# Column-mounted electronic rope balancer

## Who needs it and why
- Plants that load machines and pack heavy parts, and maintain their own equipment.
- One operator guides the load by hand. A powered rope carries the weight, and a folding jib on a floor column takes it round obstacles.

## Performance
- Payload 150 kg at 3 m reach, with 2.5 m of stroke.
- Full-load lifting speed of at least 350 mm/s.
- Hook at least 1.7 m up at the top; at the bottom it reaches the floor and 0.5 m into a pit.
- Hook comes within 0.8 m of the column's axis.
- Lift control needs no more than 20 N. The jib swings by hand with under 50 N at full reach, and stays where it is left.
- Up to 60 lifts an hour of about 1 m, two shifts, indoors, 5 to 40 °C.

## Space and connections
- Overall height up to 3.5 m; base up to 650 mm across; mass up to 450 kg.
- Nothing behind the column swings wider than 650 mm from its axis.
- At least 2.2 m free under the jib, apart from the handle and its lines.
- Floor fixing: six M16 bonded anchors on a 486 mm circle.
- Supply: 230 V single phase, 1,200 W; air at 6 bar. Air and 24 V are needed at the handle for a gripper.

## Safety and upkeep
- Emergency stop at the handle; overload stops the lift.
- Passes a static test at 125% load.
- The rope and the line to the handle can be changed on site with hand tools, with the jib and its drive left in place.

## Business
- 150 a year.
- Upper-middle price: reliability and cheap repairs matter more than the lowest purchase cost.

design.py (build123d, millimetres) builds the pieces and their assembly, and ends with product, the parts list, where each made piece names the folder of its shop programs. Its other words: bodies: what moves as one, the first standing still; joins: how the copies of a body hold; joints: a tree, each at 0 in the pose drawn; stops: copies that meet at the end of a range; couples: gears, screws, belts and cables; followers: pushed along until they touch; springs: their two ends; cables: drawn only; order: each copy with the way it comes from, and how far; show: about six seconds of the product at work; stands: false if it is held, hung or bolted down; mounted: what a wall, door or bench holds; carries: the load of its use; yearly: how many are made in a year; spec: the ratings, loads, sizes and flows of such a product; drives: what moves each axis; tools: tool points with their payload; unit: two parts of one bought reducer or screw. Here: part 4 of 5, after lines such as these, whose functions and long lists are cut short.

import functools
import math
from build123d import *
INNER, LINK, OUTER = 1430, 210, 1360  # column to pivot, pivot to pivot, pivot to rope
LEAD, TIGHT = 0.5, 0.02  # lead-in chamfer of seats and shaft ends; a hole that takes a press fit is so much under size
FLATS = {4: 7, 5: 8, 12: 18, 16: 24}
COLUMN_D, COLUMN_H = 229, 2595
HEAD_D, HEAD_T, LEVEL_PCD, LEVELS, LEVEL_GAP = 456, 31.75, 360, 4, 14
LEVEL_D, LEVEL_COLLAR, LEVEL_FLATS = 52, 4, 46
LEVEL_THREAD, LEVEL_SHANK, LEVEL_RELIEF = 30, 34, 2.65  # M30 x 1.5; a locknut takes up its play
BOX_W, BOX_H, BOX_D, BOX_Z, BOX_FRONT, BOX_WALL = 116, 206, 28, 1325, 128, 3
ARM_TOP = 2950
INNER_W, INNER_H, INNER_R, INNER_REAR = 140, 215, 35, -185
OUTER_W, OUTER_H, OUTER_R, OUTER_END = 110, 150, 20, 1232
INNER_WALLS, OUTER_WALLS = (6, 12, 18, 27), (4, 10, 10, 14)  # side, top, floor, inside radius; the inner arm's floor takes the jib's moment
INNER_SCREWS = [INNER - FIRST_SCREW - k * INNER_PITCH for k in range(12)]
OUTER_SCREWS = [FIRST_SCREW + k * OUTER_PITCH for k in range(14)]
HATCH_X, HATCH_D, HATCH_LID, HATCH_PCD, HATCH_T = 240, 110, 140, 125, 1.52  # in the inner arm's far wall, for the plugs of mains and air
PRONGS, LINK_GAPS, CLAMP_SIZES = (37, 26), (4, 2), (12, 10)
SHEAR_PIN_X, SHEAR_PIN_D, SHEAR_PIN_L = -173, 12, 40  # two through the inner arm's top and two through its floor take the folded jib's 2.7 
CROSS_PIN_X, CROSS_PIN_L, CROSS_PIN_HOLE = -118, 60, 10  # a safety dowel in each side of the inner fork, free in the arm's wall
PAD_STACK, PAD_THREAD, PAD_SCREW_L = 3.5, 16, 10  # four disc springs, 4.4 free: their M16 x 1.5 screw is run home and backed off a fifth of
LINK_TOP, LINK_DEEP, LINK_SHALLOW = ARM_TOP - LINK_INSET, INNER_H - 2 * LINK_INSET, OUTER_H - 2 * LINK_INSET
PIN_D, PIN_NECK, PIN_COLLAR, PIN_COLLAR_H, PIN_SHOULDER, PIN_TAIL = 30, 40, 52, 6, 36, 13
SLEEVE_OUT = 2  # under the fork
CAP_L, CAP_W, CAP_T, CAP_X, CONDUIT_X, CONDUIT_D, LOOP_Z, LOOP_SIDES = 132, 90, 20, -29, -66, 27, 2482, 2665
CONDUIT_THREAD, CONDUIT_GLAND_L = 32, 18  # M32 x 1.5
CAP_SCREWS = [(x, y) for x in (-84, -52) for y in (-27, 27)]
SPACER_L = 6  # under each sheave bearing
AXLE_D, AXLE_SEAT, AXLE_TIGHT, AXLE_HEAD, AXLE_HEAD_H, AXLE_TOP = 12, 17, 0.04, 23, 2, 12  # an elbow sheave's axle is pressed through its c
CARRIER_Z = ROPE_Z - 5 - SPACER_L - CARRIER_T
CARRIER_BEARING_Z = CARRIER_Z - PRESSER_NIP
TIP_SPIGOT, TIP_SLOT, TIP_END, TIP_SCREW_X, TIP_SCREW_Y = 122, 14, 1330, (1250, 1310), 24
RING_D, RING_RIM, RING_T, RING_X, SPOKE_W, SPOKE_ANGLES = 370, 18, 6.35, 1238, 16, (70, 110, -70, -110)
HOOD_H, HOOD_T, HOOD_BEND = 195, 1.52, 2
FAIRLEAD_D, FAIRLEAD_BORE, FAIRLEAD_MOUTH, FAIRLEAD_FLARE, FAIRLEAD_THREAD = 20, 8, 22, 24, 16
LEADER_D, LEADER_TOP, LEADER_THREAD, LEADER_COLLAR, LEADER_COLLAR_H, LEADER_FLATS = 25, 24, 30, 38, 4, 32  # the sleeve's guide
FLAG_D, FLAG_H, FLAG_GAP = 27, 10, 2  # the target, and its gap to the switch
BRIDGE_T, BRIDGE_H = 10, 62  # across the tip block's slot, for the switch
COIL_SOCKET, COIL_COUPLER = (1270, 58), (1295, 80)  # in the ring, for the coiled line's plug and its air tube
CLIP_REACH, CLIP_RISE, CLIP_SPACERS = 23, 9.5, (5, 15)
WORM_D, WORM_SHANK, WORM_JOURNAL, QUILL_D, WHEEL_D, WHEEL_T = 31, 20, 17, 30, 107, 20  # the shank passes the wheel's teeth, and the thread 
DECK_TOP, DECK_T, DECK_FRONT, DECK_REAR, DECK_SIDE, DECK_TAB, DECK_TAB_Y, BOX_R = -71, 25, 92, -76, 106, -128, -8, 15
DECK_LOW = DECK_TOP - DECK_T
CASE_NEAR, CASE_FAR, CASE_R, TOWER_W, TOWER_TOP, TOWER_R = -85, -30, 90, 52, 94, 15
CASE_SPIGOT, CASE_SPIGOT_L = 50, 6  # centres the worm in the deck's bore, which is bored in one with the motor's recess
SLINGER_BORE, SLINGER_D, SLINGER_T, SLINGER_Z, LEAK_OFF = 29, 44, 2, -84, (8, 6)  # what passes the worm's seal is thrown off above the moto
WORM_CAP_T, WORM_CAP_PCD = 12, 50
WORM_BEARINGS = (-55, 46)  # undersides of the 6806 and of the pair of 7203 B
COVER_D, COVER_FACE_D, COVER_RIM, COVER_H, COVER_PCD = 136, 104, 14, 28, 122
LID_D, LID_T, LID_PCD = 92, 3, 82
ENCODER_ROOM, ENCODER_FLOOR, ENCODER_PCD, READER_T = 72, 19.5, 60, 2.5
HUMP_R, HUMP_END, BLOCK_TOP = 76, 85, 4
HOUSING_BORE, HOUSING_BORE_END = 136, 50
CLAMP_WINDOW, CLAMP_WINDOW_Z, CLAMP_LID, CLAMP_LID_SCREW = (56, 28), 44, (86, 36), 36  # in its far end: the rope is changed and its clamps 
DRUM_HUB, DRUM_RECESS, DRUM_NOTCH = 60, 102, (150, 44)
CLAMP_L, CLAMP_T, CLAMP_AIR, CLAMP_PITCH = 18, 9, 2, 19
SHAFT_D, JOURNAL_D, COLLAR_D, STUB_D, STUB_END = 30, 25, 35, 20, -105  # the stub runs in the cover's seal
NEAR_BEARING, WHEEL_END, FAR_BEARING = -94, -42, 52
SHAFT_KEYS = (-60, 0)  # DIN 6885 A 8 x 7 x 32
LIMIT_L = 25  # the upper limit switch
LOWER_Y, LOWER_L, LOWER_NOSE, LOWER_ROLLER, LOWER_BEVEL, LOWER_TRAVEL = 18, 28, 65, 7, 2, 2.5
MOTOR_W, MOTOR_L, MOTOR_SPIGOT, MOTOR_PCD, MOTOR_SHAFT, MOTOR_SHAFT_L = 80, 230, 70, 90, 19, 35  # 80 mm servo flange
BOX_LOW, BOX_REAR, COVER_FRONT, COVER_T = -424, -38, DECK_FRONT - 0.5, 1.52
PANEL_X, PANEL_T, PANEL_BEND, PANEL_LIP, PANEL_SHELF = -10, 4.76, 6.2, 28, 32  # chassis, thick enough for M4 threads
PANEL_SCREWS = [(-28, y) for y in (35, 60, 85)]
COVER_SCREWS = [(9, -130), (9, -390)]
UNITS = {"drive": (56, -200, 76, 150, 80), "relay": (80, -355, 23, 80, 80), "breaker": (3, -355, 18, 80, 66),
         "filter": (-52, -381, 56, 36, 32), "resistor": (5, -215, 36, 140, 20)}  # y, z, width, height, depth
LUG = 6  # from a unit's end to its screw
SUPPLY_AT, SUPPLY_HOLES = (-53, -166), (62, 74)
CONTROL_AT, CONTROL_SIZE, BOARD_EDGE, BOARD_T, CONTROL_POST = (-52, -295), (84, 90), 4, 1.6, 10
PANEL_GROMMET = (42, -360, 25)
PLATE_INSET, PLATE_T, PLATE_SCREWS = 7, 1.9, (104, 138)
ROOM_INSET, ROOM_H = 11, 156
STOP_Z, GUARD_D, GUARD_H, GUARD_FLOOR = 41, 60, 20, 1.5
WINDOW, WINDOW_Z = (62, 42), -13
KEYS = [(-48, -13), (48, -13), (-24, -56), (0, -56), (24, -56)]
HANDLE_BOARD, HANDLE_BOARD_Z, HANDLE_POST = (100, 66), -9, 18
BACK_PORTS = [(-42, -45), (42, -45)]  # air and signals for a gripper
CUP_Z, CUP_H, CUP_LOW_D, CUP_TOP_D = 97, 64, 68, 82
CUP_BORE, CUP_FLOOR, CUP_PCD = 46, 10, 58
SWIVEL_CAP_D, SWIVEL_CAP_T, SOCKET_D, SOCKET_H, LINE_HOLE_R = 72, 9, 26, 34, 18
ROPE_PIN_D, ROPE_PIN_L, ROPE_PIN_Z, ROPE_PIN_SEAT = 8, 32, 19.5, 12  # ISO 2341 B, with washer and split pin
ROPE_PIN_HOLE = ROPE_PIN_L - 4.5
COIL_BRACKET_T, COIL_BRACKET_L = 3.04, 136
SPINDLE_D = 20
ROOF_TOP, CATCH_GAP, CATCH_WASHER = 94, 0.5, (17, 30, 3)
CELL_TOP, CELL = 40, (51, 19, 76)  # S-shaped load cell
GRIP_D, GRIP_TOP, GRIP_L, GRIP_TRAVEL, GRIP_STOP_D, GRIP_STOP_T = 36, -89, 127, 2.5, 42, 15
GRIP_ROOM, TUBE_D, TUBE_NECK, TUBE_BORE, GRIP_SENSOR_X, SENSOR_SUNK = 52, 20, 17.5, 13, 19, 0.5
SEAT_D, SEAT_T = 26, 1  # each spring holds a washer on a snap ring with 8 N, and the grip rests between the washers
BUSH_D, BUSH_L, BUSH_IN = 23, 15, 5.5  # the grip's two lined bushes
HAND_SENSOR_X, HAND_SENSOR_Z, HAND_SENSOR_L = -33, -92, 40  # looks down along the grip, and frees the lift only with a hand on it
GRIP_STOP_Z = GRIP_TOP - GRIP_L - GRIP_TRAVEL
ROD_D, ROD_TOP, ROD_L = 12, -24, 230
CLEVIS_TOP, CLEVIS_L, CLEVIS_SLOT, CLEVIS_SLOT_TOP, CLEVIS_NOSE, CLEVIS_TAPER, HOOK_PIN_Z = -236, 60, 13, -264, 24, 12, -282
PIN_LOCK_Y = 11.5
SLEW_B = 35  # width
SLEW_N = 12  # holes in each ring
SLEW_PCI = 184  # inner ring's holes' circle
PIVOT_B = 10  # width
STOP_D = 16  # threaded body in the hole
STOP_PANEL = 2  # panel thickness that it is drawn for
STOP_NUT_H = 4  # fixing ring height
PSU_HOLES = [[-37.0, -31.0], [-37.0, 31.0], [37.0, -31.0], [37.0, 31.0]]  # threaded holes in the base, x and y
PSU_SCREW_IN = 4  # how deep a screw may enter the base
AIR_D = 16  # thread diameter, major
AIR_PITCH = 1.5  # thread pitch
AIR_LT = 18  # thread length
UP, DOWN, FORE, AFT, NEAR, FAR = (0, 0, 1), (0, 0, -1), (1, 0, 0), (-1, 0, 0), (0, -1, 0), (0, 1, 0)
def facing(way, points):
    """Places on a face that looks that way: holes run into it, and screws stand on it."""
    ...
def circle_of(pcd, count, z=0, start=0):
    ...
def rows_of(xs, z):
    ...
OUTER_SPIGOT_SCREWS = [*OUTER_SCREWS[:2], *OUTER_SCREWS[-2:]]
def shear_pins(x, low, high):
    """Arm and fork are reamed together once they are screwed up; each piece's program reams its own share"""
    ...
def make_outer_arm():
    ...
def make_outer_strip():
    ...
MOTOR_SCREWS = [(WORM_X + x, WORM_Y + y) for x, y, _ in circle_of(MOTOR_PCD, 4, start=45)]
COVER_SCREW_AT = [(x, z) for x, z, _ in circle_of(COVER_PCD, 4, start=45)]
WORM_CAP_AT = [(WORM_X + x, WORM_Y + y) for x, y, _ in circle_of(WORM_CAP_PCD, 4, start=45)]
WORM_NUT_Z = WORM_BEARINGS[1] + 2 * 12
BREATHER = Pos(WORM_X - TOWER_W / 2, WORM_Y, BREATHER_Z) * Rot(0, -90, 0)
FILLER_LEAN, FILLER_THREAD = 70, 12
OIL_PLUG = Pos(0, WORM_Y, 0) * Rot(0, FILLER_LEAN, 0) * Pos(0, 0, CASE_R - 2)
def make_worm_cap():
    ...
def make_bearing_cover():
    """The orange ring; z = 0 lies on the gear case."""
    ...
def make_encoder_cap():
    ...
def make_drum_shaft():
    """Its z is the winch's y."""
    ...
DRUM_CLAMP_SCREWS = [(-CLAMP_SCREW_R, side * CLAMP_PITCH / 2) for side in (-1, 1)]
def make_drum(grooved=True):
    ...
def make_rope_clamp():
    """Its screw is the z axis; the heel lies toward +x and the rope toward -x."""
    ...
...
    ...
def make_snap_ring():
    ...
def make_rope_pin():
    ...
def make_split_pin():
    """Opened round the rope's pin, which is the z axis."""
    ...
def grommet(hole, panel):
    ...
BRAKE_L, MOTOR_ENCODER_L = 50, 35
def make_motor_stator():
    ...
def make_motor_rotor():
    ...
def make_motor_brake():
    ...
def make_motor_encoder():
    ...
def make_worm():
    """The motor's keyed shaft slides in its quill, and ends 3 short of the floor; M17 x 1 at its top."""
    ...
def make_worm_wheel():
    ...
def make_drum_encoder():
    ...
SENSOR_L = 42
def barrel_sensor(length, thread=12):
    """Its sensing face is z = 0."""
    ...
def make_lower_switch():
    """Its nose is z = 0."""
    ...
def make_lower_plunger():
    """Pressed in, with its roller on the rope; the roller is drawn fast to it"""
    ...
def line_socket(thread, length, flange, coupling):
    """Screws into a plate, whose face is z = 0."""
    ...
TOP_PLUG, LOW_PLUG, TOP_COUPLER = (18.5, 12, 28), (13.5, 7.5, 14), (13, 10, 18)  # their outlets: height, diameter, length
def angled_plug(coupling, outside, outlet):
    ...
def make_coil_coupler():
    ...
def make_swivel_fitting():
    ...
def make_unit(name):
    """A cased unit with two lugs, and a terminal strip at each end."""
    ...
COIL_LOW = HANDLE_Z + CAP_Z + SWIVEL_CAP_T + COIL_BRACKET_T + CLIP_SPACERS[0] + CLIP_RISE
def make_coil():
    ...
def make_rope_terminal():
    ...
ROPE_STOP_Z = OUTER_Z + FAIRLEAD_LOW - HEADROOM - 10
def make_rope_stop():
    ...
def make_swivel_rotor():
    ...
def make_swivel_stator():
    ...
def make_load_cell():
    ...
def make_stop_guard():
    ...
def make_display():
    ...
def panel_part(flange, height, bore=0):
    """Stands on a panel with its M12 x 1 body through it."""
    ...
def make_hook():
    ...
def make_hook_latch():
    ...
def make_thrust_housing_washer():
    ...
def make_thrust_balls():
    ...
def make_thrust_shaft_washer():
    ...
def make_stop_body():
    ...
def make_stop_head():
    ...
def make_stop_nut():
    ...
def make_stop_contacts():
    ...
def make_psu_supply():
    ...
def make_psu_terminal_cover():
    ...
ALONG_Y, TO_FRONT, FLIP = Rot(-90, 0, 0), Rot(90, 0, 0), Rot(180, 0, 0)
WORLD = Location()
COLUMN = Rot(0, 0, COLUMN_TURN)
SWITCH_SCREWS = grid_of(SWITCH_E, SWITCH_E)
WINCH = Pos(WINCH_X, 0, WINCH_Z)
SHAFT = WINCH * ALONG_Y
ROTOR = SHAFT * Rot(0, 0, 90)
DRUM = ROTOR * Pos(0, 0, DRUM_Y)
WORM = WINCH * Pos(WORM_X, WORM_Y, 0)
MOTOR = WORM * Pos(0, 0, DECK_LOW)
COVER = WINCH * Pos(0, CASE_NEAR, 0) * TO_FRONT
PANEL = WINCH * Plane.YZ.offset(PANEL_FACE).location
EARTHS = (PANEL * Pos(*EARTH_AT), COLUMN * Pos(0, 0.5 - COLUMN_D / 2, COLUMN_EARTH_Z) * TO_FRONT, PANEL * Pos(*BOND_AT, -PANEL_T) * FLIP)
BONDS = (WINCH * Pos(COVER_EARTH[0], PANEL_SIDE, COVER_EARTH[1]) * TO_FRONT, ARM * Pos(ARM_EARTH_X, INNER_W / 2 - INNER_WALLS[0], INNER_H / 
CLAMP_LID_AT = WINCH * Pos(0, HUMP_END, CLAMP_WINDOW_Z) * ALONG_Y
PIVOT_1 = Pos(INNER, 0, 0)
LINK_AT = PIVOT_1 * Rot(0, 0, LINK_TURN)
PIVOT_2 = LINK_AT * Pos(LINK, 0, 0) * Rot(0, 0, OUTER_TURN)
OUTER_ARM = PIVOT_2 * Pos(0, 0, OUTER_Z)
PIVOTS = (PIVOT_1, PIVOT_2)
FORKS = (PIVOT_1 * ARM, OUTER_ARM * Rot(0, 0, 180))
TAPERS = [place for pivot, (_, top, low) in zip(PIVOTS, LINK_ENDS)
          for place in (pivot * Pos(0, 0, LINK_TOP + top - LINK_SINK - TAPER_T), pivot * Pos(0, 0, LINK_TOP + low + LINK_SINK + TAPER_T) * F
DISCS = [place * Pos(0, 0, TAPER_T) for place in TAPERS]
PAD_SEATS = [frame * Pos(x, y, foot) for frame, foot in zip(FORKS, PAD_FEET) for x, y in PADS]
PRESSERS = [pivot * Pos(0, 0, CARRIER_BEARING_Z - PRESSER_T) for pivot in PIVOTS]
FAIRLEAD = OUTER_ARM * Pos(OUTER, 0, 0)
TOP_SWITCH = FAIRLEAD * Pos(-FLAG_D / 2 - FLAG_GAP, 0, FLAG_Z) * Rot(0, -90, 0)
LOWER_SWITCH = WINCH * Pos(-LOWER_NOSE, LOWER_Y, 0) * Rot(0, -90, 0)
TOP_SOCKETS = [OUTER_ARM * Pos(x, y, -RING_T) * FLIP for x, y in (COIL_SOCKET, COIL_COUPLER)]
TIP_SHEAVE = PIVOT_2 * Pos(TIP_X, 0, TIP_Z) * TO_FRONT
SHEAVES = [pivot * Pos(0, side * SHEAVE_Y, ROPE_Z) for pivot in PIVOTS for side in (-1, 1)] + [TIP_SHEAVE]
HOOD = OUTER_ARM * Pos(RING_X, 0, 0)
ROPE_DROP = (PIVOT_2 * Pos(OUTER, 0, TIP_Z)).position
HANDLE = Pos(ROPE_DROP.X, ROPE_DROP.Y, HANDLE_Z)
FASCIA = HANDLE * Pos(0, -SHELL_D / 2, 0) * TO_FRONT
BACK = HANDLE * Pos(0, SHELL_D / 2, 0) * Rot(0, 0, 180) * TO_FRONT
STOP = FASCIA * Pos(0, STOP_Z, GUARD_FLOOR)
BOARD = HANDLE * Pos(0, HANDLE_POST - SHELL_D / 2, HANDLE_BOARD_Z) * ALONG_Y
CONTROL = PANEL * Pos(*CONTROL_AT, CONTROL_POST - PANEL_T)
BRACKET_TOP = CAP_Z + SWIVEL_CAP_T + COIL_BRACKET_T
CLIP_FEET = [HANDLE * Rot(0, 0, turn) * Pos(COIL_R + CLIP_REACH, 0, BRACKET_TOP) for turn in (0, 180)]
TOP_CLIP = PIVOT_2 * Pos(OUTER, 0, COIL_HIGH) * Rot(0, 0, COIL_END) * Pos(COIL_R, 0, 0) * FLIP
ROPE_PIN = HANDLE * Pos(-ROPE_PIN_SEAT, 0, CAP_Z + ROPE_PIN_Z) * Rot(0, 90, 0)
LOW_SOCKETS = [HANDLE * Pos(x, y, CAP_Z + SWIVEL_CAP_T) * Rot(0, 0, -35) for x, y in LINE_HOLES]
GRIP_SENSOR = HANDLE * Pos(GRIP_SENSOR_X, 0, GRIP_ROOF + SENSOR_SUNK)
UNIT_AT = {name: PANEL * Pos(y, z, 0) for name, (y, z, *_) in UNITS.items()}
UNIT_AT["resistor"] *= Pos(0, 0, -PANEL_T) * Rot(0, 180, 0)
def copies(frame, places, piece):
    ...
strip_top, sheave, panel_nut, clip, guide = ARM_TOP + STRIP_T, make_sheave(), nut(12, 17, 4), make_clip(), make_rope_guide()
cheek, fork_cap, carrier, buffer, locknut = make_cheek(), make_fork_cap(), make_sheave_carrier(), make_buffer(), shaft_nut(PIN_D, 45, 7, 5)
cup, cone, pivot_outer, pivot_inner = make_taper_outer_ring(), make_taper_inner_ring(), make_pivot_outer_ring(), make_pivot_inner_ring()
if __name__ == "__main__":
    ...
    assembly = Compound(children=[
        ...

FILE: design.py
        WINCH * OIL_PLUG * threaded(10, 8, [(5, 0), (7, 0), (7, 2.5)], 5, 2.5, 5),  # Oil plug-1
        WINCH * BREATHER * make_breather(),  # Breather-1
        SHAFT * Pos(0, 0, CASE_FAR) * FLIP * shaft_seal(COLLAR_D, 52),  # Shaft seal-1
        ROTOR * make_drum_shaft(),  # Drum shaft-1
        *copies(ROTOR, [(SHAFT_D / 2 - 4, 0, z) for z in SHAFT_KEYS], make_key()),  # Key
        ROTOR * make_worm_wheel(),  # Worm wheel-1
        *copies(SHAFT, [(0, 0, NEAR_BEARING), (0, 0, FAR_BEARING)], inner_ring(6205)),  # Drum bearing inner ring
        *copies(SHAFT, [(0, 0, NEAR_BEARING), (0, 0, FAR_BEARING)], outer_ring(6205)),  # Drum bearing outer ring
        COVER * make_bearing_cover(),  # Bearing cover-1
        SHAFT * Pos(0, 0, NEAR_BEARING + 15) * bore_clip(52),  # Cover circlip-1
        SHAFT * Pos(0, 0, NEAR_BEARING - 1.2) * shaft_clip(25),  # Shaft circlip-1
        *copies(COVER, [(x, y, 12) for x, y in COVER_SCREW_AT], cap_screw(5, 20)),  # Cover screw
        COVER * Pos(0, 0, ENCODER_FLOOR) * FLIP * shaft_seal(STUB_D, 40),  # Cover seal-1
        COVER * Pos(0, 0, ENCODER_FLOOR) * make_drum_encoder(),  # Drum encoder reader-1
        SHAFT * Pos(0, 0, STUB_END - 2.5) * ring(0, 12, 2.5),  # Drum encoder magnet-1
        *copies(COVER, circle_of(ENCODER_PCD, 2, ENCODER_FLOOR + READER_T), cap_screw(3, 8)),  # Encoder screw
        COVER * Pos(0, 0, COVER_H) * make_encoder_cap(),  # Encoder cap-1
        *copies(COVER, circle_of(LID_PCD, 3, COVER_H + LID_T, 90), sunk_screw(3, 10)),  # Encoder cap screw
        WORM * make_worm(),  # Worm-1
        WORM * Pos(0, 0, DECK_TOP - CASE_SPIGOT_L) * shaft_seal(QUILL_D, 42),  # Worm seal-1
        WORM * Pos(0, 0, SLINGER_Z) * ring(SLINGER_BORE, SLINGER_D, SLINGER_T),  # Slinger-1
        WORM * Pos(0, 0, WORM_BEARINGS[0]) * floating_rings(6806)[0],  # Lower worm bearing inner ring-1
        WORM * Pos(0, 0, WORM_BEARINGS[0]) * floating_rings(6806)[1],  # Lower worm bearing outer ring-1
        *copies(WORM, [(0, 0, WORM_BEARINGS[1]), (0, 0, WORM_NUT_Z - 12)], inner_ring(7203)),  # Upper worm bearing inner ring
        *copies(WORM, [(0, 0, WORM_BEARINGS[1]), (0, 0, WORM_NUT_Z - 12)], outer_ring(7203)),  # Upper worm bearing outer ring
        WORM * Pos(0, 0, WORM_NUT_Z) * shaft_nut(WORM_JOURNAL, 28, 5, 4),  # Worm nut-1
        WORM * Pos(0, 0, TOWER_TOP) * make_worm_cap(),  # Worm cap-1
        *copies(WINCH, [(x, y, TOWER_TOP + WORM_CAP_T - 5) for x, y in WORM_CAP_AT], cap_screw(4, 16)),  # Worm cap screw
        DRUM * make_drum(),  # Drum-1
        DRUM * Pos(0, 0, DRUM_HUB) * shaft_clip(30),  # Drum circlip-1
        *copies(DRUM, [(x, y, DRUM_HUB) for x, y in DRUM_CLAMP_SCREWS], make_rope_clamp()),  # Rope clamp
        *copies(DRUM, [(x, y, DRUM_HUB + CLAMP_T) for x, y in DRUM_CLAMP_SCREWS], cap_screw(6, 20)),  # Rope clamp screw
        SHAFT * make_rope_keeper(),  # Rope keeper-1
        WINCH * make_drum_housing(),  # Drum housing-1
        CLAMP_LID_AT * make_clamp_lid(),  # Clamp lid-1
        *copies(CLAMP_LID_AT, [(side * CLAMP_LID_SCREW, 0, HATCH_T) for side in (-1, 1)], button_screw(4, 8)),  # Clamp lid screw
        TOP_SWITCH * barrel_sensor(LIMIT_L),  # Limit switch-1
        LOWER_SWITCH * make_lower_switch(),  # Lower limit switch-1
        LOWER_SWITCH * make_lower_plunger(),  # Lower limit plunger-1
        *copies(WORLD, [OUTER_ARM * facing(FORE, [(TIP_END, 0, FLAG_Z)])[0], WINCH * facing(AFT, [(-HUMP_R, LOWER_Y, 0)])[0]], panel_nut),  # Switch nut
        MOTOR * make_motor_stator(),  # Motor stator-1
        MOTOR * make_motor_rotor(),  # Motor rotor-1
        MOTOR * Pos(0, 0, BRAKE_L - MOTOR_L) * make_motor_brake(),  # Motor brake-1
        MOTOR * Pos(0, 0, -MOTOR_L) * make_motor_encoder(),  # Motor encoder-1
        *copies(WINCH, facing(DOWN, [(x, y, DECK_LOW - 10) for x, y in MOTOR_SCREWS]), cap_screw(6, 20)),  # Motor screw
        WINCH * make_chassis(),  # Chassis-1
        *copies(WINCH, facing(DOWN, [(x, y, DECK_LOW - PANEL_T) for x, y in PANEL_SCREWS]), cap_screw(6, 16)),  # Chassis screw
        UNIT_AT["drive"] * make_unit("drive"),  # Servo drive-1
        UNIT_AT["relay"] * make_unit("relay"),  # Safety relay-1
        UNIT_AT["breaker"] * make_unit("breaker"),  # Circuit breaker-1
        UNIT_AT["filter"] * make_unit("filter"),  # Mains filter-1
        UNIT_AT["resistor"] * make_unit("resistor"),  # Braking resistor-1
        *[UNIT_AT[name] * Pos(0, way * (UNITS[name][3] / 2 + LUG), 2) * cap_screw(4, 6) for name in UNITS for way in (-1, 1)],  # Unit screw
        *copies(WORLD, EARTHS + BONDS, ring(4.3, 9, 1)),  # Earth lug
        *[stud * Pos(0, 0, 1) * ring(4.3, 8, 0.5) for stud in EARTHS + BONDS],  # Earth washer
        *[stud * Pos(0, 0, 1.5) * cap_screw(4, 6) for stud in EARTHS],  # Earth screw
        *[stud * Pos(0, 0, -wall) * FLIP * button_screw(4, 12) for stud, wall in zip(BONDS, (COVER_T, INNER_WALLS[0]))],  # Earth bolt
        *[stud * Pos(0, 0, 1.5) * nut(4, FLATS[4], 3.2) for stud in BONDS],  # Earth nut
        PANEL * Pos(*SUPPLY_AT) * Rot(0, 0, -90) * make_psu_supply(),  # Power supply-1
        PANEL * Pos(*SUPPLY_AT) * Rot(0, 0, -90) * make_psu_terminal_cover(),  # Power supply guard-1
        *copies(PANEL, facing(DOWN, [(y, z, -PANEL_T) for y, z in SUPPLY_SCREWS]), button_screw(3, 8)),  # Supply screw
        *copies(PANEL, [(y, z, -PANEL_T) for y, z in CONTROL_SCREWS], ring(3, 4.2, CONTROL_POST)),  # Control standoff
        CONTROL * make_control_board(),  # Control board-1
        *copies(CONTROL, [(x, y, BOARD_T) for x, y in CONTROL_HOLES], cap_screw(3, 8)),  # Control board screw
        PANEL * Pos(*PANEL_GROMMET[:2], -PANEL_T) * grommet(PANEL_GROMMET[2], PANEL_T),  # Grommet-1
        WINCH * make_winch_cover(),  # Winch cover-1
        *copies(WINCH, [at for way in (NEAR, FAR) for at in facing(way, [(x, way[1] * DECK_SIDE, z) for x, z in COVER_SCREWS])], button_screw(4, 6)),  # Winch cover screw
        FORKS[0] * make_inner_fork(),  # Inner fork-1
        FORKS[1] * make_outer_fork(),  # Outer fork-1
        *[FORKS[0] * Pos(CROSS_PIN_X, y, INNER_H / 2) * ALONG_Y * ring(0, 8, CROSS_PIN_L, LEAD) for y in (-INNER_W / 2, INNER_W / 2 - CROSS_PIN_L)],  # Cross dowel
        *copies(FORKS[0], [place * FLIP for place in shear_pins(SHEAR_PIN_X, 0, INNER_H)], ring(0, SHEAR_PIN_D, SHEAR_PIN_L, 1)),  # Shear pin
        *[part for k, frame in enumerate(FORKS) for part in copies(frame, buffers(k), buffer)],  # Fold buffer
        *copies(FORKS[0], clamp_screws(0), cap_screw(CLAMP_SIZES[0], 40)),  # Clamp screw
        *copies(FORKS[1], clamp_screws(1), cap_screw(CLAMP_SIZES[1], 40)),  # Outer clamp screw
        *copies(WORLD, PAD_SEATS, make_brake_pad()),  # Brake pad
        *copies(WORLD, [place * Pos(0, 0, -PAD_STACK) for place in PAD_SEATS], make_disc_stack()),  # Brake spring
        *[place * Pos(0, 0, -PAD_STACK - PAD_SCREW_L) * FLIP * set_screw(PAD_THREAD, PAD_SCREW_L) for place in PAD_SEATS],  # Brake screw
        LINK_AT * Pos(0, 0, LINK_TOP) * make_link(),  # Link-1
        *copies(LINK_AT * Pos(0, 0, LINK_TOP), LINK_PLUGS, set_screw(6, 10)),  # Link plug
        *copies(WORLD, TAPERS, cup),  # Taper bearing outer ring
        *copies(WORLD, TAPERS, cone),  # Taper bearing inner ring
        *copies(WORLD, DISCS, make_sealing_disc()),  # Sealing disc
        *copies(WORLD, DISCS, make_pivot_seal()),  # Pivot seal
        PIVOT_1 * Pos(0, 0, ARM_TOP) * make_inner_pin(),  # Inner pin-1
        PIVOT_2 * Pos(0, 0, ARM_TOP) * make_outer_pin(),  # Outer pin-1
        FORKS[0] * make_pin_sleeve(),  # Pin sleeve-1
        FORKS[1] * make_outer_pin_sleeve(),  # Outer pin sleeve-1
        *[frame * Pos(0, 0, -SLEEVE_OUT - 7) * locknut for frame in FORKS] + copies(COLUMN, circle_of(LEVEL_PCD, LEVELS, COLUMN_H + HEAD_T), locknut),  # Locknut
        *copies(WORLD, FORKS, fork_cap),  # Fork cap
        *copies(WORLD, [frame * Pos(CONDUIT_X, 0, -CAP_T) for frame in FORKS], make_conduit_gland()),  # Conduit gland
        *[part for frame in FORKS for part in copies(frame, facing(DOWN, [(x, y, 10 - CAP_T) for x, y in CAP_SCREWS]), cap_screw(6, 20))],  # Fork cap screw
        *[pivot * Pos(0, 0, CARRIER_Z) * carrier for pivot in PIVOTS],  # Sheave carrier
        *[pivot * Pos(0, 0, CARRIER_BEARING_Z) * pivot_outer for pivot in PIVOTS],  # Carrier bearing outer ring
        *[pivot * Pos(0, 0, CARRIER_BEARING_Z) * pivot_inner for pivot in PIVOTS],  # Carrier bearing inner ring
        *[pivot * Pos(0, 0, CARRIER_BEARING_Z + PIVOT_B) * shaft_clip(30) for pivot in PIVOTS],  # Carrier circlip
        *copies(WORLD, PRESSERS, make_bearing_presser()),  # Bearing presser
        *[screw for frame in PRESSERS for screw in copies(frame, facing(DOWN, PRESSER_AT), sunk_screw(3, 10))],  # Presser screw
        *copies(WORLD, SHEAVES, sheave),  # Sheave
        *[place * Pos(0, 0, -5) * outer_ring(6201) for place in SHEAVES],  # Sheave bearing outer ring
        *[place * Pos(0, 0, -5) * inner_ring(6201) for place in SHEAVES],  # Sheave bearing inner ring
        *[place * Pos(0, 0, -6.2) * bore_clip(32) for place in SHEAVES],  # Sheave circlip
        *[place * Pos(0, 0, -5 - SPACER_L) * ring(12.1, 17, SPACER_L) for place in (TIP_SHEAVE, TIP_SHEAVE * FLIP)],  # Sheave spacer

        *copies(WORLD, SHEAVES[:4], make_sheave_axle()),  # Sheave axle
        *[place * Pos(0, 0, 5) * shaft_clip(AXLE_D) for place in SHEAVES[:4]],  # Axle circlip
        TIP_SHEAVE * Pos(0, 0, TIP_AXLE_SEAT) * shoulder_screw(40),  # Tip axle-1
        OUTER_ARM * make_outer_arm(),  # Outer arm-1
        PIVOT_2 * Pos(0, 0, ARM_TOP) * make_outer_strip(),  # Outer strip-1
        *copies(PIVOT_2, rows_of(OUTER_SCREWS[2:-3], strip_top), sunk_screw(8, 16)),  # Outer strip screw
        *copies(PIVOT_2, rows_of(OUTER_SPIGOT_SCREWS, strip_top), sunk_screw(8, 35)),  # Outer top screw
        *copies(OUTER_ARM, facing(DOWN, rows_of(OUTER_SPIGOT_SCREWS, 0)), sunk_screw(8, 25)),  # Outer bottom screw
        OUTER_ARM * Pos(OUTER_END, 0, 0) * make_tip_block(),  # Tip block-1
        HOOD * Pos(0, 0, -RING_T) * make_tip_ring(),  # Tip ring-1
        FAIRLEAD * make_fairlead_guide(),  # Fairlead guide-1
        FAIRLEAD * make_fairlead(),  # Fairlead-1
        FAIRLEAD * Pos(0, 0, FAIRLEAD_SEAT) * make_fairlead_spring(),  # Fairlead spring-1
        FAIRLEAD * Pos(0, 0, LEADER_TOP) * make_fairlead_target(),  # Fairlead target-1
        TOP_SOCKETS[0] * line_socket(16, 12, 20, 12),  # Coil socket-1
        TOP_SOCKETS[0] * angled_plug(12, 15, TOP_PLUG),  # Coil plug-1
        TOP_SOCKETS[1] * make_coil_coupler(),  # Coil coupler-1
        HOOD * make_near_hood(),  # Near hood-1
        HOOD * make_far_hood(),  # Far hood-1
        HOOD * Pos(0, 0, HOOD_H - HOOD_T) * make_hood_lid(),  # Hood lid-1
        *copies(OUTER_ARM, facing(DOWN, [(x, y, -RING_T) for x, y in TIP_SCREWS]), cap_screw(8, 20)),  # Ring screw
        Pos(ROPE_DROP.X, ROPE_DROP.Y, COIL_LOW) * make_coil(),  # Coiled line-1
        *copies(WORLD, [foot * Pos(-CLIP_REACH, 0, spacer + CLIP_RISE) for foot, spacer in zip(CLIP_FEET, CLIP_SPACERS)] + [TOP_CLIP], clip),  # Coil clip
        TOP_CLIP * Pos(CLIP_REACH, 0, 2 - CLIP_RISE) * cap_screw(5, 8),  # Top clip screw-1
        CLIP_FEET[0] * ring(5.3, 10, CLIP_SPACERS[0]),  # Short clip spacer-1
        CLIP_FEET[1] * ring(5.3, 10, CLIP_SPACERS[1]),  # Long clip spacer-1
        CLIP_FEET[0] * Pos(0, 0, CLIP_SPACERS[0] + 2) * cap_screw(5, 16),  # Short clip screw-1
        CLIP_FEET[1] * Pos(0, 0, CLIP_SPACERS[1] + 2) * cap_screw(5, 25),  # Long clip screw-1
        *[foot * Pos(0, 0, -COIL_BRACKET_T - 4.7) * nut(5, FLATS[5], 4.7) for foot in CLIP_FEET],  # Clip nut
        HANDLE * Pos(0, 0, CAP_Z + TERMINAL_FLOOR) * make_rope_terminal(),  # Rope terminal-1
        Pos(ROPE_DROP.X, ROPE_DROP.Y, ROPE_STOP_Z) * make_rope_stop(),  # Rope stop-1
        ROPE_PIN * make_rope_pin(),  # Rope pin-1
        ROPE_PIN * Pos(0, 0, 2 * ROPE_PIN_SEAT) * ring(8.4, 16, 1.6),  # Rope pin washer-1
        ROPE_PIN * Pos(0, 0, ROPE_PIN_HOLE) * make_split_pin(),  # Split pin-1
        LOW_SOCKETS[0] * make_swivel_fitting(),  # Swivel fitting-1
        LOW_SOCKETS[1] * line_socket(8, 7, 9.5, 8),  # Swivel socket-1
        LOW_SOCKETS[1] * angled_plug(8, 9.5, LOW_PLUG),  # Swivel plug-1
        HANDLE * Pos(0, 0, CAP_Z) * make_swivel_cap(),  # Swivel cap-1
        HANDLE * Pos(0, 0, CAP_Z + SWIVEL_CAP_T) * make_coil_bracket(),  # Coil bracket-1
        *copies(HANDLE, circle_of(CUP_PCD, 4, BRACKET_TOP, 45), button_screw(5, 20)),  # Swivel cap screw
        HANDLE * Pos(0, 0, CUP_Z) * make_swivel_cup(),  # Swivel cup-1
        HANDLE * Pos(0, 0, CUP_Z) * ring(SPINDLE_D + 0.04, 23, CUP_FLOOR),  # Swivel bush-1
        HANDLE * Pos(0, 0, THRUST_Z) * make_thrust_housing_washer(),  # Thrust bearing housing washer-1
        HANDLE * Pos(0, 0, THRUST_Z) * make_thrust_balls(),  # Thrust bearing balls-1
        HANDLE * Pos(0, 0, THRUST_Z) * make_thrust_shaft_washer(),  # Thrust bearing shaft washer-1
        HANDLE * make_spindle(),  # Spindle-1
        HANDLE * Pos(0, 0, SPINDLE_TOP) * make_swivel_rotor(),  # Handle union rotor-1
        HANDLE * Pos(0, 0, SPINDLE_TOP) * make_swivel_stator(),  # Handle union stator-1
        HANDLE * make_handle_shell(),  # Handle shell-1
        HANDLE * Pos(0, 0, ROOF_TOP - BUSH_L) * ring(SPINDLE_D + 0.04, BUSH_D, BUSH_L),  # Spindle bush-1
        HANDLE * Pos(0, 0, SPINDLE_SHOULDER - CATCH_WASHER[2]) * ring(*CATCH_WASHER),  # Catch washer-1
        HANDLE * Pos(0, 0, SPINDLE_NUT_Z) * nut(16, FLATS[16], 8),  # Spindle nut-1
        HANDLE * Pos(0, 0, CELL_TOP) * make_load_cell(),  # Load cell-1
        *copies(HANDLE, [(0, 0, CELL_TOP), (0, 0, CELL_TOP - CELL[2] - 6)], nut(12, FLATS[12], 6)),  # Cell nut
        HANDLE * Pos(0, 0, ROD_TOP) * make_load_rod(),  # Load rod-1
        HANDLE * make_guide_tube(),  # Guide tube-1
        HANDLE * make_grip(),  # Grip-1
        HANDLE * Pos(0, 0, GRIP_TOP) * make_grip_target(),  # Grip target-1
        *copies(HANDLE, [(0, 0, SPRING_SEATS[0]), (0, 0, GRIP_STOP_Z)], make_grip_spring()),  # Grip spring
        *copies(HANDLE, [(0, 0, GRIP_SHOULDERS[0]), (0, 0, SPRING_SEATS[1])], ring(TUBE_D + 0.1, SEAT_D, SEAT_T)),  # Grip washer
        *copies(HANDLE, [(0, 0, z) for z in SNAP_RINGS], make_snap_ring()),  # Grip snap ring
        *copies(HANDLE, [(0, 0, GRIP_SHOULDERS[0] - BUSH_IN - BUSH_L), (0, 0, GRIP_SHOULDERS[1] + BUSH_IN)], ring(TUBE_D + 0.04, BUSH_D, BUSH_L)),  # Grip bush
        HANDLE * Pos(0, 0, GRIP_STOP_Z) * make_grip_stop(),  # Grip stop-1
        *[HANDLE * Pos(0, 0, GRIP_STOP_Z) * place * Pos(0, 0, TUBE_D / 2 + 12) * button_screw(4, 12) for place in STOP_SCREWS],  # Grip stop screw
        GRIP_SENSOR * barrel_sensor(SENSOR_L),  # Grip sensor-1
        HANDLE * Pos(GRIP_SENSOR_X, 0, -ROOM_H / 2) * panel_nut,  # Sensor nut-1
        HANDLE * Pos(HAND_SENSOR_X, 0, HAND_SENSOR_Z) * barrel_sensor(HAND_SENSOR_L, 8),  # Hand sensor-1
        HANDLE * Pos(HAND_SENSOR_X, 0, -ROOM_H / 2) * nut(8, 13, 4),  # Hand sensor nut-1
        HANDLE * make_clevis(),  # Clevis-1
        HANDLE * Pos(0, ROD_D / 2 + 10, CLEVIS_TOP - 9) * ALONG_Y * set_screw(5, 10),  # Clevis screw-1
        HANDLE * make_hook(),  # Hook-1
        HANDLE * make_hook_latch(),  # Hook latch-1
        HANDLE * Pos(0, -16, HOOK_PIN_Z) * ALONG_Y * ring(0, 10, 32, 1),  # Hook pin-1
        HANDLE * Pos(0, PIN_LOCK_Y, HOOK_PIN_Z - 5 - 6) * FLIP * set_screw(4, 6),  # Hook pin screw-1
        FASCIA * Pos(0, 0, -PLATE_T) * make_fascia(),  # Fascia-1
        BACK * Pos(0, 0, -PLATE_T) * make_back_plate(),  # Back plate-1
        *[part for frame in (FASCIA, BACK) for part in copies(frame, PLATE_HOLES, button_screw(3, 8))],  # Plate screw
        FASCIA * Pos(0, STOP_Z, 0) * make_stop_guard(),  # Stop guard-1
        STOP * make_stop_body(),  # Stop button body-1
        STOP * make_stop_head(),  # Stop button head-1
        STOP * Pos(0, 0, STOP_PANEL - PLATE_T - GUARD_FLOOR) * make_stop_nut(),  # Stop button nut-1
        STOP * make_stop_contacts(),  # Stop button contacts-1
        FASCIA * Pos(0, WINDOW_Z, -PLATE_T) * make_display(),  # Display-1
        *copies(FASCIA, KEYS, panel_part(14, 1)),  # Push key
        BACK * Pos(*BACK_PORTS[0]) * panel_part(16, 6, 4),  # Air outlet-1
        BACK * Pos(*BACK_PORTS[1]) * panel_part(16, 6, 8),  # Gripper socket-1
        *[part for frame, places in ((FASCIA, KEYS), (BACK, BACK_PORTS)) for part in copies(frame, [(x, z, -PLATE_T - 4) for x, z in places], panel_nut)],  # Panel nut
        *copies(FASCIA, facing(DOWN, HANDLE_POSTS), ring(3, 4.2, HANDLE_POST)),  # Handle standoff
        BOARD * make_handle_board(),  # Handle board-1
        *copies(BOARD, [(x, z - HANDLE_BOARD_Z, BOARD_T) for x, z in HANDLE_POSTS], cap_screw(3, 8)),  # Handle board screw
    ])


# ---- The product
def at(frame, *point):
    return [round(v, 3) for v in (frame * Pos(*point)).position]


def way(frame, direction):
    return [round(v, 5) for v in (frame * Pos(*direction)).position - frame.position]


def each(name, last=1, first=1):
    return [f"{name}-{k}" for k in range(first, last + 1)]


def one(*names):
    return [f"{name}-1" for name in names]


def thread(male, d, pitch, start, end, x=0, y=0):
    return {"male": male, "d": d, "pitch": pitch, "from": [x, y, start], "to": [x, y, end]}


def cross_thread(d, pitch, start, end):
    return {"male": False, "d": d, "pitch": pitch, "from": list(start), "to": list(end)}


def brake_threads(k):
    return [thread(False, PAD_THREAD, 1.5, 0, PAD_FEET[k] - 1, x, y) for x, y in PADS]


def made(name, material, finish, *threads):
    return {name: {"folder": name.lower().replace(" ", "_"), "material": material, "finish": finish, **({"threads": list(threads)} if threads else {})}}


def bought(name, sold_as, material, finish, grams, *threads):
    return {name: {"bought": sold_as, "material": material, "finish": finish, "grams": grams, **({"threads": list(threads)} if threads else {})}}


def circlip(name, size, grams):
    kind, (thickness, groove, width, *_) = ("shaft circlip DIN 471", SHAFT_CLIPS[size]) if size in SHAFT_CLIPS else ("bore circlip DIN 472", BORE_CLIPS[size])
    return {name: {"bought": f"{kind} {size} x {thickness}, groove {groove} x {width}", "material": "spring steel", "finish": "blackened spring steel", "grams": grams, "flexible": True}}


ALUMINIUM, EXTRUDED, SHEET, STEEL, C45, ALLOY, STAINLESS, ACETAL = ("aluminium 6061-T6", "aluminium 6063-T6", "aluminium 5052-H32", "mild steel S235", "steel C45", "alloy steel 42CrMo4",
                                                                    "stainless steel 303", "acetal (POM)")
GREY, BLACK, SILVER, DARK = "#3b3b42 paint", "#1c1c1f paint", "aluminium", "#303034 paint"
SERVO = "servomotor 230 V 1.5 kW, 3000 rpm, 4.8 N m, 80 mm flange, with shaft seal, 24 V spring brake 5 N m and absolute encoder"
REDUCER = "worm reducer set 40:1, module 2.5, 63 mm centres, hardened and ground worm, bronze rim on a steel hub"
WORM_GUIDE, WORM_THRUST = "ball bearing 6806, 30 x 42 x 7", "angular contact ball bearing 7203 B-2RS, 17 x 40 x 12, for mounting in pairs"
SLEWING, CROSSED = "bolted crossed roller bearing 160 x 295 x 35, static 173 kN", "crossed roller bearing 30 x 55 x 10, split outer ring, 8.36 kN"
TAPER, THRUST = "taper roller bearing 33206, 30 x 62 x 25, static 76.5 kN", "thrust ball bearing 51104, 20 x 35 x 10"
CAM_SWITCH, STOP_BUTTON = "main switch 230 V 32 A, rotary cam type, 0-1, 64 mm plate", "emergency stop button 16 mm, 30 mm head, twist release, 2 NC"
SUPPLY = "power supply 230 V to 24 V, 50 W, 2.2 A, in a vented case"
COLUMN_UNION, HANDLE_UNION = "slip ring 3 x 16 A at 230 V, with one air way, 80 mm", "slip ring 8 x 2 A at 24 V, with one air way, 42 mm"
ENCODER, HOOK = "multi-turn magnetic kit encoder 24 V, SSI", "eye hook with latch, grade 80, 1.12 t"
ROLLER_SWITCH = "roller plunger limit switch M12 x 1, bevelled roller, 24 V 1 A, shut while pressed, 2.5 mm of travel, switching at half of it"
PANEL_THREAD = thread(True, 12, 1, 0, -12)

MADE = {
    **made("Floor plate", STEEL, "#9c9c9e paint"),
    **made("Foot flange", STEEL, GREY),
    **made("Column tube", "structural steel S355", GREY),
    **made("Gusset", STEEL, GREY),
    **made("Head flange", STEEL, GREY, *[thread(False, LEVEL_THREAD, 1.5, HEAD_T, 0, x, y) for x, y, _ in circle_of(LEVEL_PCD, LEVELS)]),
    **made("Switch cover", "ASA", "#3b3b42 plastic"),
    **made("Levelling bush", C45, "zinc steel", thread(True, LEVEL_THREAD, 1.5, -LEVEL_COLLAR - LEVEL_SHANK, -LEVEL_COLLAR - LEVEL_RELIEF)),
    **made("Bearing flange", STEEL, DARK),
    **made("Turntable", ALUMINIUM, DARK),
    **made("Inner arm", EXTRUDED, SILVER),
    **made("Hatch", SHEET, SILVER),
    **made("Root lid", SHEET, SILVER),
    **made("Shim", "stainless steel 304", "stainless steel"),
    **made("Cheek", EXTRUDED, SILVER),
    **made("Inner strip", STEEL, GREY),
    **made("Rope guide", ALUMINIUM, DARK),
    **made("Neck", ALUMINIUM, SILVER),
    **made("Winch bracket", ALUMINIUM, SILVER),
    **made("Deck", ALUMINIUM, DARK),
    **made("Gear case", ALUMINIUM, DARK, cross_thread(10, 1, at(BREATHER, 0, 0, 0), at(BREATHER, 0, 0, -9)), cross_thread(10, 1, at(OIL_PLUG, 0, 0, 0), at(OIL_PLUG, 0, 0, -FILLER_THREAD))),
    **made("Drum shaft", ALLOY, "steel"),
    **made("Bearing cover", ALUMINIUM, "#e08a1e paint"),
    **made("Encoder cap", ALUMINIUM, DARK),
    **made("Worm cap", ALUMINIUM, DARK),
    **made("Drum", C45, "blackened steel"),
    **made("Rope clamp", C45, "zinc steel"),
    **made("Rope keeper", ACETAL, "black plastic"),
    **made("Drum housing", ALUMINIUM, DARK, cross_thread(12, 1, (-HUMP_R, LOWER_Y, 0), (-HOUSING_BORE / 2, LOWER_Y, 0))),
    **made("Clamp lid", SHEET, DARK),
    **made("Chassis", STEEL, DARK),
    **made("Control board", "FR4", "green"),
    **made("Winch cover", STEEL, DARK),
    **made("Inner fork", ALUMINIUM, SILVER, *brake_threads(0)),
    **made("Outer fork", ALUMINIUM, SILVER, *brake_threads(1)),
    **made("Brake pad", "phenolic laminate", "#6b4a2b plastic"),
    **made("Link", ALUMINIUM, SILVER),
    **made("Sealing disc", C45, "blackened steel"),
    **made("Inner pin", ALLOY, "steel", thread(True, PIN_D, 1.5, -INNER_H - PIN_TAIL, 3 - INNER_H)),
    **made("Outer pin", ALLOY, "steel", thread(True, PIN_D, 1.5, -OUTER_H - PIN_TAIL, 3 - OUTER_H)),
    **made("Pin sleeve", ALLOY, "steel"),
    **made("Outer pin sleeve", ALLOY, "steel"),
    **made("Fork cap", ALUMINIUM, GREY, thread(False, CONDUIT_THREAD, 1.5, 0, -CAP_T, CONDUIT_X)),
    **made("Sheave carrier", ALUMINIUM, DARK),
    **made("Sheave axle", ALLOY, "blackened steel"),
    **made("Bearing presser", STEEL, "blackened steel"),
    **made("Sheave", ACETAL, "#2a2a2d plastic"),
    **made("Outer arm", EXTRUDED, SILVER),
    **made("Outer strip", STEEL, GREY),
    **made("Tip block", ALUMINIUM, SILVER, cross_thread(12, 1, (TIP_END - OUTER_END, 0, FLAG_Z), (TIP_END - OUTER_END - BRIDGE_T, 0, FLAG_Z))),
    **made("Tip ring", STEEL, BLACK, *[thread(False, d, pitch, 0, RING_T, x - RING_X, y) for (x, y), d, pitch in (((OUTER, 0), LEADER_THREAD, 1.5), (COIL_SOCKET, 16, 1.5), (COIL_COUPLER, 12, 1))]),
    **made("Fairlead guide", STAINLESS, "stainless steel", thread(True, LEADER_THREAD, 1.5, 2, 2.15 - RING_T)),
    **made("Fairlead", ACETAL, "black plastic", thread(True, FAIRLEAD_THREAD, 1.5, LEADER_TOP + FLAG_H, LEADER_TOP + 2.65)),
    **made("Fairlead spring", "spring steel", "steel"),
    **made("Fairlead target", C45, "blackened steel", thread(False, FAIRLEAD_THREAD, 1.5, 0, FLAG_H)),
    **made("Near hood", STEEL, BLACK),
    **made("Far hood", STEEL, BLACK),
    **made("Hood lid", STEEL, BLACK),
    **made("Swivel cap", STAINLESS, "stainless steel", *[thread(False, 8, 1, SWIVEL_CAP_T, -3, x, y) for x, y in LINE_HOLES]),
    **made("Coil bracket", "stainless steel 304", "stainless steel"),
    **made("Swivel cup", ALUMINIUM, SILVER),
    **made("Spindle", ALLOY, "steel"),
    **made("Handle shell", ALUMINIUM, BLACK, thread(False, TUBE_D, 1.5, GRIP_ROOF, -ROOM_H / 2), thread(False, 12, 1, GRIP_ROOF, -ROOM_H / 2, GRIP_SENSOR_X),
           thread(False, 8, 1, HAND_SENSOR_Z, -ROOM_H / 2, HAND_SENSOR_X)),
    **made("Load rod", ALLOY, "blackened steel", thread(True, ROD_D, 1.75, 0, -22), thread(True, ROD_D, 1.75, -ROD_L, 20 - ROD_L)),
    **made("Guide tube", STAINLESS, "stainless steel", thread(True, TUBE_D, 1.5, GRIP_ROOF + 11, GRIP_ROOF + 2.65), thread(True, TUBE_D, 1.5, TUBE_END, GRIP_STOP_Z - 2.65)),
    **made("Grip", ALUMINIUM, SILVER),
    **made("Grip target", C45, "blackened steel"),
    **made("Grip spring", "spring steel", "steel"),
    **made("Grip stop", ALUMINIUM, SILVER, thread(False, TUBE_D, 1.5, 0, -GRIP_STOP_T)),
    **made("Clevis", STAINLESS, "stainless steel", thread(False, ROD_D, 1.75, CLEVIS_TOP, CLEVIS_TOP - 18)),
    **made("Fascia", SHEET, SILVER),
    **made("Back plate", SHEET, SILVER),
    **made("Handle board", "FR4", "green"),
}

STANDARD = {
    "Anchor stud": "ROD M16x56", "Anchor washer": "ISO7089 M16", "Anchor nut": "ISO4032 M16", "Foot screw": "ISO4762 M16x40", "Switch cover screw": "ISO10642 M5x20", "Main switch screw": "ISO7380 M4x16",
    "Levelling washer": "ISO7089 M20", "Levelling bolt": "ISO4762 M20x90", "Union screw": "ISO4762 M5x12", "Slewing bearing screw": "ISO4762 M10x45",
    "Turntable screw": "ISO4762 M10x50", "Union pin": "ISO2338 6x20", "Hatch screw": "ISO7380 M4x6", "Arm dowel": "ISO2338 12x24", "Tie screw": "ISO4762 M12x260",
    "Tie washer": "ISO7089 M12", "Root washer": "ISO7089 M12", "Root screw": "ISO4762 M12x40", "Root lid screw": "ISO7380 M4x10", "Shear pin": "ISO2338 12x40",
    "Inner strip screw": "ISO10642 M8x20", "Inner top screw": "ISO10642 M8x40", "Inner bottom screw": "ISO10642 M8x35", "Neck screw": "ISO10642 M8x30", "Guide screw": "ISO4762 M8x25",
    "Bracket screw": "ISO4762 M8x25", "Winch screw": "ISO4762 M8x20", "Case dowel": "ISO2338 6x20", "Deck screw": "ISO4762 M6x25", "Cover screw": "ISO4762 M5x20",
    "Drum bearing inner ring": "BEARING 6205", "Drum bearing outer ring": "BEARING 6205", "Encoder screw": "ISO4762 M3x8", "Encoder cap screw": "ISO10642 M3x10",
    "Clamp lid screw": "ISO7380 M4x8", "Earth bolt": "ISO7380 M4x12", "Earth nut": "ISO4032 M4", "Presser screw": "ISO10642 M3x10", "Grip stop screw": "ISO7380 M4x12",
    "Worm cap screw": "ISO4762 M4x16", "Rope clamp screw": "ISO4762 M6x20", "Motor screw": "ISO4762 M6x20", "Chassis screw": "ISO4762 M6x16", "Unit screw": "ISO4762 M4x6",
    "Earth screw": "ISO4762 M4x6", "Supply screw": "ISO7380 M3x8", "Control standoff": "STANDOFF M3x10", "Control board screw": "ISO4762 M3x8", "Winch cover screw": "ISO7380 M4x6",
    "Cross dowel": "ISO2338 8x60", "Clamp screw": "ISO4762 M12x40", "Outer clamp screw": "ISO4762 M10x40", "Link plug": "ISO4026 M6x10", "Fork cap screw": "ISO4762 M6x20",
    "Sheave bearing inner ring": "BEARING 6201", "Sheave bearing outer ring": "BEARING 6201", "Outer strip screw": "ISO10642 M8x16", "Outer top screw": "ISO10642 M8x35",
    "Outer bottom screw": "ISO10642 M8x25", "Ring screw": "ISO4762 M8x20", "Top clip screw": "ISO4762 M5x8", "Short clip screw": "ISO4762 M5x16", "Long clip screw": "ISO4762 M5x25",
    "Clip nut": "ISO4032 M5", "Rope pin washer": "ISO7089 M8", "Swivel cap screw": "ISO7380 M5x20", "Catch washer": "ISO7089 M16", "Spindle nut": "ISO4035 M16x1.5", "Cell nut": "ISO4035 M12",
    "Clevis screw": "ISO4026 M5x10", "Hook pin": "ISO2338 10x32", "Hook pin screw": "ISO4026 M4x6", "Plate screw": "ISO7380 M3x8", "Handle standoff": "STANDOFF M3x18", "Handle board screw": "ISO4762 M3x8",
}
BRIGHT = ("Anchor stud", "Levelling washer", "Levelling bolt", "Hatch screw", "Earth bolt", "Earth nut", "Rope pin washer", "Grip stop screw",
          "Tie screw", "Tie washer", "Root lid screw", "Winch screw", "Neck screw", "Inner bottom screw", "Outer bottom screw", "Top clip screw", "Short clip screw", "Long clip screw", "Swivel cap screw", "Plate screw")

BOUGHT = {
    **bought("Main switch plate", CAM_SWITCH, "abs", "grey plastic", 20),
    **bought("Main switch body", CAM_SWITCH, "pa6", "black plastic", 165, *[thread(False, 4, 0.7, -BOX_WALL, -BOX_WALL - 12, x, y) for x, y in SWITCH_SCREWS]),
    **bought("Main switch knob", CAM_SWITCH, "pa6", "black plastic", 16),
    **bought("Mains inlet", "mains inlet plug 230 V 16 A, 3 poles, M20 x 1.5", "pa6", "black plastic", 16, thread(True, 20, 1.5, 0, -8)),
    **bought("Air inlet", "bulkhead push-in union M16 x 1.5 for 8 mm tube on both sides, 10 bar", "brass", "nickel", 42, thread(True, AIR_D, AIR_PITCH, 0, -AIR_LT)),
    # Current and air pass inside both unions; cables and hoses end on each side of them
    **bought("Column union stator", COLUMN_UNION, "aluminium", "aluminium", 1100),
    **bought("Column union rotor", COLUMN_UNION, "stainless steel", "stainless steel", 900),
    **bought("Mains coupling", "flat installation plug and socket 250 V 16 A, 3 poles, latching, with cord grips", "pa6", "black plastic", 42),
    **bought("Air coupling", "push-in union for 6 mm tube, 10 bar", "pa6", "black plastic", 6),
    **bought("Slewing bearing outer ring", SLEWING, "bearing steel", "blackened steel", 6546),
    **bought("Slewing bearing inner ring", SLEWING, "bearing steel", "blackened steel", 4854, *[thread(False, 10, 1.5, SLEW_B, 0, x, y) for x, y, _ in circle_of(SLEW_PCI, SLEW_N)]),
    **bought("Oil plug", "screw plug DIN 908 M10 x 1", "steel", "blackened steel", 6, thread(True, 10, 1, 0, -8)),
    **bought("Breather", "gearbox breather plug M10 x 1, with splash baffle and filter", "brass", "blackened steel", 14, thread(True, 10, 1, 0, -7)),
    **bought("Slinger", "rubber slinger ring 29 x 44 x 2, NBR, stretched on a 30 mm shaft", "rubber NBR", "black rubber", 2),
    **bought("Shaft seal", "shaft seal 35 x 52 x 7, NBR", "rubber NBR", "black rubber", 14),
    **bought("Cover seal", "shaft seal 20 x 40 x 7, NBR", "rubber NBR", "black rubber", 11),
    **bought("Worm seal", "shaft seal 30 x 42 x 7, FKM", "rubber FKM", "black rubber", 10),
    **bought("Key", "parallel key DIN 6885 A 8 x 7 x 32", "steel", "steel", 13),
    # Worm and wheel come with their bores and bearing seats cut to drawing; their teeth aren't drawn
    **bought("Worm wheel", REDUCER, "phosphor bronze", "bronze", 1330),
    **bought("Worm", REDUCER, "steel", "ground steel", 600, thread(True, WORM_JOURNAL, 1, WORM_NUT_Z, WORM_NUT_Z + 8)),
    **bought("Worm nut", "self-locking shaft nut KM3, M17 x 1", "steel", "blackened steel", 13, thread(False, WORM_JOURNAL, 1, 0, 5)),
    **bought("Lower worm bearing inner ring", WORM_GUIDE, "bearing steel", "ground steel", 12),
    **bought("Lower worm bearing outer ring", WORM_GUIDE, "bearing steel", "ground steel", 14),
    **bought("Upper worm bearing inner ring", WORM_THRUST, "bearing steel", "ground steel", 28),
    **bought("Upper worm bearing outer ring", WORM_THRUST, "bearing steel", "ground steel", 37),
    **circlip("Cover circlip", 52, 8.768), **circlip("Sheave circlip", 32, 2.277),
    **circlip("Shaft circlip", 25, 1.838), **circlip("Drum circlip", 30, 3.158), **circlip("Carrier circlip", 30, 3.158), **circlip("Axle circlip", AXLE_D, 0.5),
    **bought("Drum encoder reader", ENCODER, "pa6", "black plastic", 35),
    **bought("Drum encoder magnet", ENCODER, "steel", "nickel", 2),
    **bought("Limit switch", "short inductive switch M12 x 1, 24 V, PNP, 4 mm, flush", "brass", "nickel", 15, thread(True, 12, 1, 0, LIMIT_L - 4)),
    **bought("Lower limit switch", ROLLER_SWITCH, "brass", "nickel", 18, thread(True, 12, 1, 0, LOWER_L - 4)),
    **bought("Lower limit plunger", ROLLER_SWITCH, "stainless steel", "stainless steel", 4),
    **bought("Grip sensor", "inductive distance sensor M12 x 1, 24 V, 0 to 6 mm, 0 to 10 V", "brass", "nickel", 25, thread(True, 12, 1, 0, SENSOR_L - 4)),
    **bought("Hand sensor", "diffuse optical sensor M8 x 1, 24 V, PNP, background cut off at 100 mm", "stainless steel", "stainless steel", 12, thread(True, 8, 1, 0, HAND_SENSOR_L - 4)),
    **bought("Hand sensor nut", "panel nut M8 x 1, 13 across flats", "brass", "nickel", 3, thread(False, 8, 1, 0, 4)),
    **{name: bought(name, "panel nut M12 x 1, 17 across flats", "brass", "nickel", 4, thread(False, 12, 1, 0, 4))[name] for name in ("Switch nut", "Sensor nut", "Panel nut")},
    **bought("Motor stator", SERVO, "aluminium", BLACK, 2900),
    **bought("Motor rotor", SERVO, "steel", "steel", 1300),
    **bought("Motor brake", SERVO, "steel", BLACK, 700),
    **bought("Motor encoder", SERVO, "pa6", "black plastic", 150),
    **bought("Servo drive", "servo drive 230 V 1.5 kW, 7.5 A, 22 A peak, with safe torque off, brake contact and overtravel inputs", "aluminium", "black plastic", 1400),
    # Relay and breaker clip on screw-down rail adapters, which are drawn as two lugs
    **bought("Safety relay", "safety relay 24 V, two channels, 3 contacts 6 A", "pa6", "yellow plastic", 170),
    **bought("Circuit breaker", "circuit breaker 230 V, C10, 1P+N", "pa6", "light grey plastic", 110),
    **bought("Mains filter", "mains filter 250 V 10 A", "steel", "zinc steel", 120),
    **bought("Braking resistor", "braking resistor 50 ohm 200 W, aluminium case, with thermal cut-out", "aluminium", BLACK, 220),
    **bought("Earth lug", "ring terminal M4, 1.5 mm2", "copper", "tin", 0.5),
    **bought("Earth washer", "toothed lock washer DIN 6797 A 4.3", "spring steel", "zinc steel", 0.14),
    **bought("Power supply", SUPPLY, "aluminium", "aluminium", 230, *[thread(False, 3, 0.5, 0, PSU_SCREW_IN, x, y) for x, y in PSU_HOLES]),
    **bought("Power supply guard", SUPPLY, "pc", "clear", 1.5),
    "Grommet": {"bought": "rubber grommet 25 x 21 for a 5 mm panel", "material": "rubber", "finish": "black rubber", "grams": 3, "flexible": True},
    **bought("Coil socket", "panel connector M12, 8 poles, 24 V, M16 x 1.5 body", "brass", "nickel", 20, thread(True, 16, 1.5, 0, -12), thread(True, 12, 1, 2, 9)),
    **bought("Coil plug", "angled cable connector M12, 8 poles, 24 V", "pa6", "black plastic", 16, thread(False, 12, 1, 2, 9)),
    **bought("Coil coupler", "bulkhead push-in elbow M12 x 1, 6 to 4 mm tube, 10 bar", "brass", "nickel", 35, thread(True, 12, 1, 0, -12)),
    **bought("Swivel socket", "panel connector M8, 8 poles, 24 V", "brass", "nickel", 5, thread(True, 8, 1, 0, -7), thread(True, 8, 1, 2, 9)),
    **bought("Swivel plug", "angled cable connector M8, 8 poles, 24 V", "pa6", "black plastic", 4, thread(False, 8, 1, 2, 9)),
    **bought("Swivel fitting", "bulkhead push-in fitting M8 x 1, 4 mm tube, 10 bar", "brass", "nickel", 4, thread(True, 8, 1, 0, -7)),

    **bought("Conduit gland", "flush conduit gland M32 x 1.5, whose collet grips a 27 mm conduit", "pa6", "black plastic", 7, thread(True, CONDUIT_THREAD, 1.5, 0, CONDUIT_GLAND_L)),
    **bought("Fold buffer", "polyurethane buffer 25 x 20, 90 Shore A, with an M8 stud", "polyurethane rubber", "black rubber", 20, thread(True, 8, 1.25, 0, -10)),
    "Brake spring": {"bought": "stack of four disc springs DIN 2093 A, 14 x 7.2 x 0.8, 797 N", "material": "spring steel", "finish": "blackened spring steel", "grams": 2.84, "flexible": True},
    **bought("Brake screw", "set screw DIN 913 M16 x 1.5 x 10, with a locking patch", "steel", "blackened steel", 14, thread(True, PAD_THREAD, 1.5, 0, -PAD_SCREW_L)),
    **bought("Taper bearing outer ring", TAPER, "bearing steel 100Cr6", "ground steel", 115),
    **bought("Taper bearing inner ring", TAPER, "bearing steel 100Cr6 ring and rollers, pressed steel cage", "ground steel", 240),
    **bought("Pivot seal", "O-ring 58 x 2, NBR 70", "rubber NBR", "black rubber", 0.7),
    **bought("Locknut", "self-locking shaft nut KM6, M30 x 1.5", "steel", "zinc steel", 43, thread(False, PIN_D, 1.5, 0, 7)),
    **bought("Carrier bearing outer ring", CROSSED, "bearing steel", "ground steel", 70.7),
    **bought("Carrier bearing inner ring", CROSSED, "bearing steel", "ground steel", 49.3),
    **bought("Sheave spacer", "spacer sleeve 12.1 x 17 x 6", "steel", "zinc steel", 5),
    **bought("Tip axle", "low-head shoulder screw 12 x 40, M10", "steel", "blackened steel", 50, thread(True, 10, 1.5, -40, -54)),
    **bought("Coiled line", "coiled hybrid cable, 8 cores and an air tube in a 15 mm polyurethane jacket, to 3 m", "TPU", "black rubber", 700),
    **bought("Coil clip", "P-clip 15 mm, stainless steel", "stainless steel", "stainless steel", 6),
    **bought("Short clip spacer", "spacer sleeve 5.3 x 10 x 5", "aluminium", "aluminium", 1),
    **bought("Long clip spacer", "spacer sleeve 5.3 x 10 x 15", "aluminium", "aluminium", 2),
    **bought("Rope terminal", "swaged eye terminal for 5 mm wire rope, 8 mm eye", "stainless steel", "stainless steel", 48),
    **bought("Rope stop", "swaged stop for 5 mm wire rope, 30 mm flange", "stainless steel", "stainless steel", 39),
    **bought("Rope pin", "clevis pin ISO 2341 B 8 x 32, hardened", "steel", "zinc steel", 16),
    "Split pin": {"bought": "split pin ISO 1234 2 x 16", "material": "mild steel", "finish": "zinc steel", "grams": 0.42, "flexible": True},
    **{name: bought(name, "wrapped bush 20 x 23 x 15, PTFE lined", "steel", "tin", 11.4)[name] for name in ("Grip bush", "Spindle bush")},
    **bought("Grip washer", "shim ring DIN 988 20 x 26 x 1", "steel", "steel", 1.7),
    "Grip snap ring": {"bought": "shaft circlip without lugs SW 20 x 1.2, groove 19.2 x 1.3", "material": "spring steel", "finish": "blackened spring steel", "grams": 1.05, "flexible": True},
    **bought("Swivel bush", "wrapped bush 20 x 23 x 10", "bronze", "bronze", 8),
    **bought("Thrust bearing housing washer", THRUST, "bearing steel 100Cr6", "ground steel", 14.4),
    **bought("Thrust bearing balls", THRUST, "bearing steel 100Cr6 balls in a pressed steel cage", "bright steel", 9.8),
    **bought("Thrust bearing shaft washer", THRUST, "bearing steel 100Cr6", "ground steel", 14.8),
    **bought("Handle union rotor", HANDLE_UNION, "stainless steel", "stainless steel", 35, thread(True, 10, 1.5, 0, -7)),
    **bought("Handle union stator", HANDLE_UNION, "aluminium", "aluminium", 70),
    **bought("Load cell", "S-shaped load cell 300 kg, 350 ohm, M12", "stainless steel", "stainless steel", 450, thread(False, 12, 1.75, 0, -18), thread(False, 12, 1.75, -CELL[2], 18 - CELL[2])),
    **bought("Hook", HOOK, "forged steel", "#c4cc1e paint", 400),
    **bought("Hook latch", HOOK, "steel", "zinc steel", 20),
    **bought("Stop guard", "guard collar for a 16 mm emergency stop, 60 mm", "pa6", "yellow plastic", 18),
    **bought("Stop button body", STOP_BUTTON, "pa6", "black plastic", 5, thread(True, STOP_D, 1, -9.5, -0.5)),
    **bought("Stop button head", STOP_BUTTON, "pa6", "red plastic", 6),
    **bought("Stop button nut", STOP_BUTTON, "pa6", "grey plastic", 1.5, thread(False, STOP_D, 1, -STOP_PANEL - STOP_NUT_H, -STOP_PANEL)),
    **bought("Stop button contacts", STOP_BUTTON, "pa6", "grey plastic", 5),
    **bought("Display", "OLED display module 2.7 inch, 5 V, I2C, with cover glass", "glass", "#202326 plastic", 30),
    **bought("Push key", "flat piezo key 12 mm, 24 V, normally open", "aluminium", "aluminium", 6, PANEL_THREAD),
    **bought("Air outlet", "bulkhead push-in fitting M12 x 1, 4 mm tube, with check valve", "brass", "nickel", 14, PANEL_THREAD),
    **bought("Gripper socket", "panel socket M12, 4 poles, 24 V", "brass", "nickel", 12, PANEL_THREAD),
}

STRIP_SCREWS = (2 * len(INNER_SCREWS[2:-1]), 2 * len(OUTER_SCREWS[2:-3]))
CONTROLS = one("Servo drive", "Safety relay", "Circuit breaker", "Mains filter")
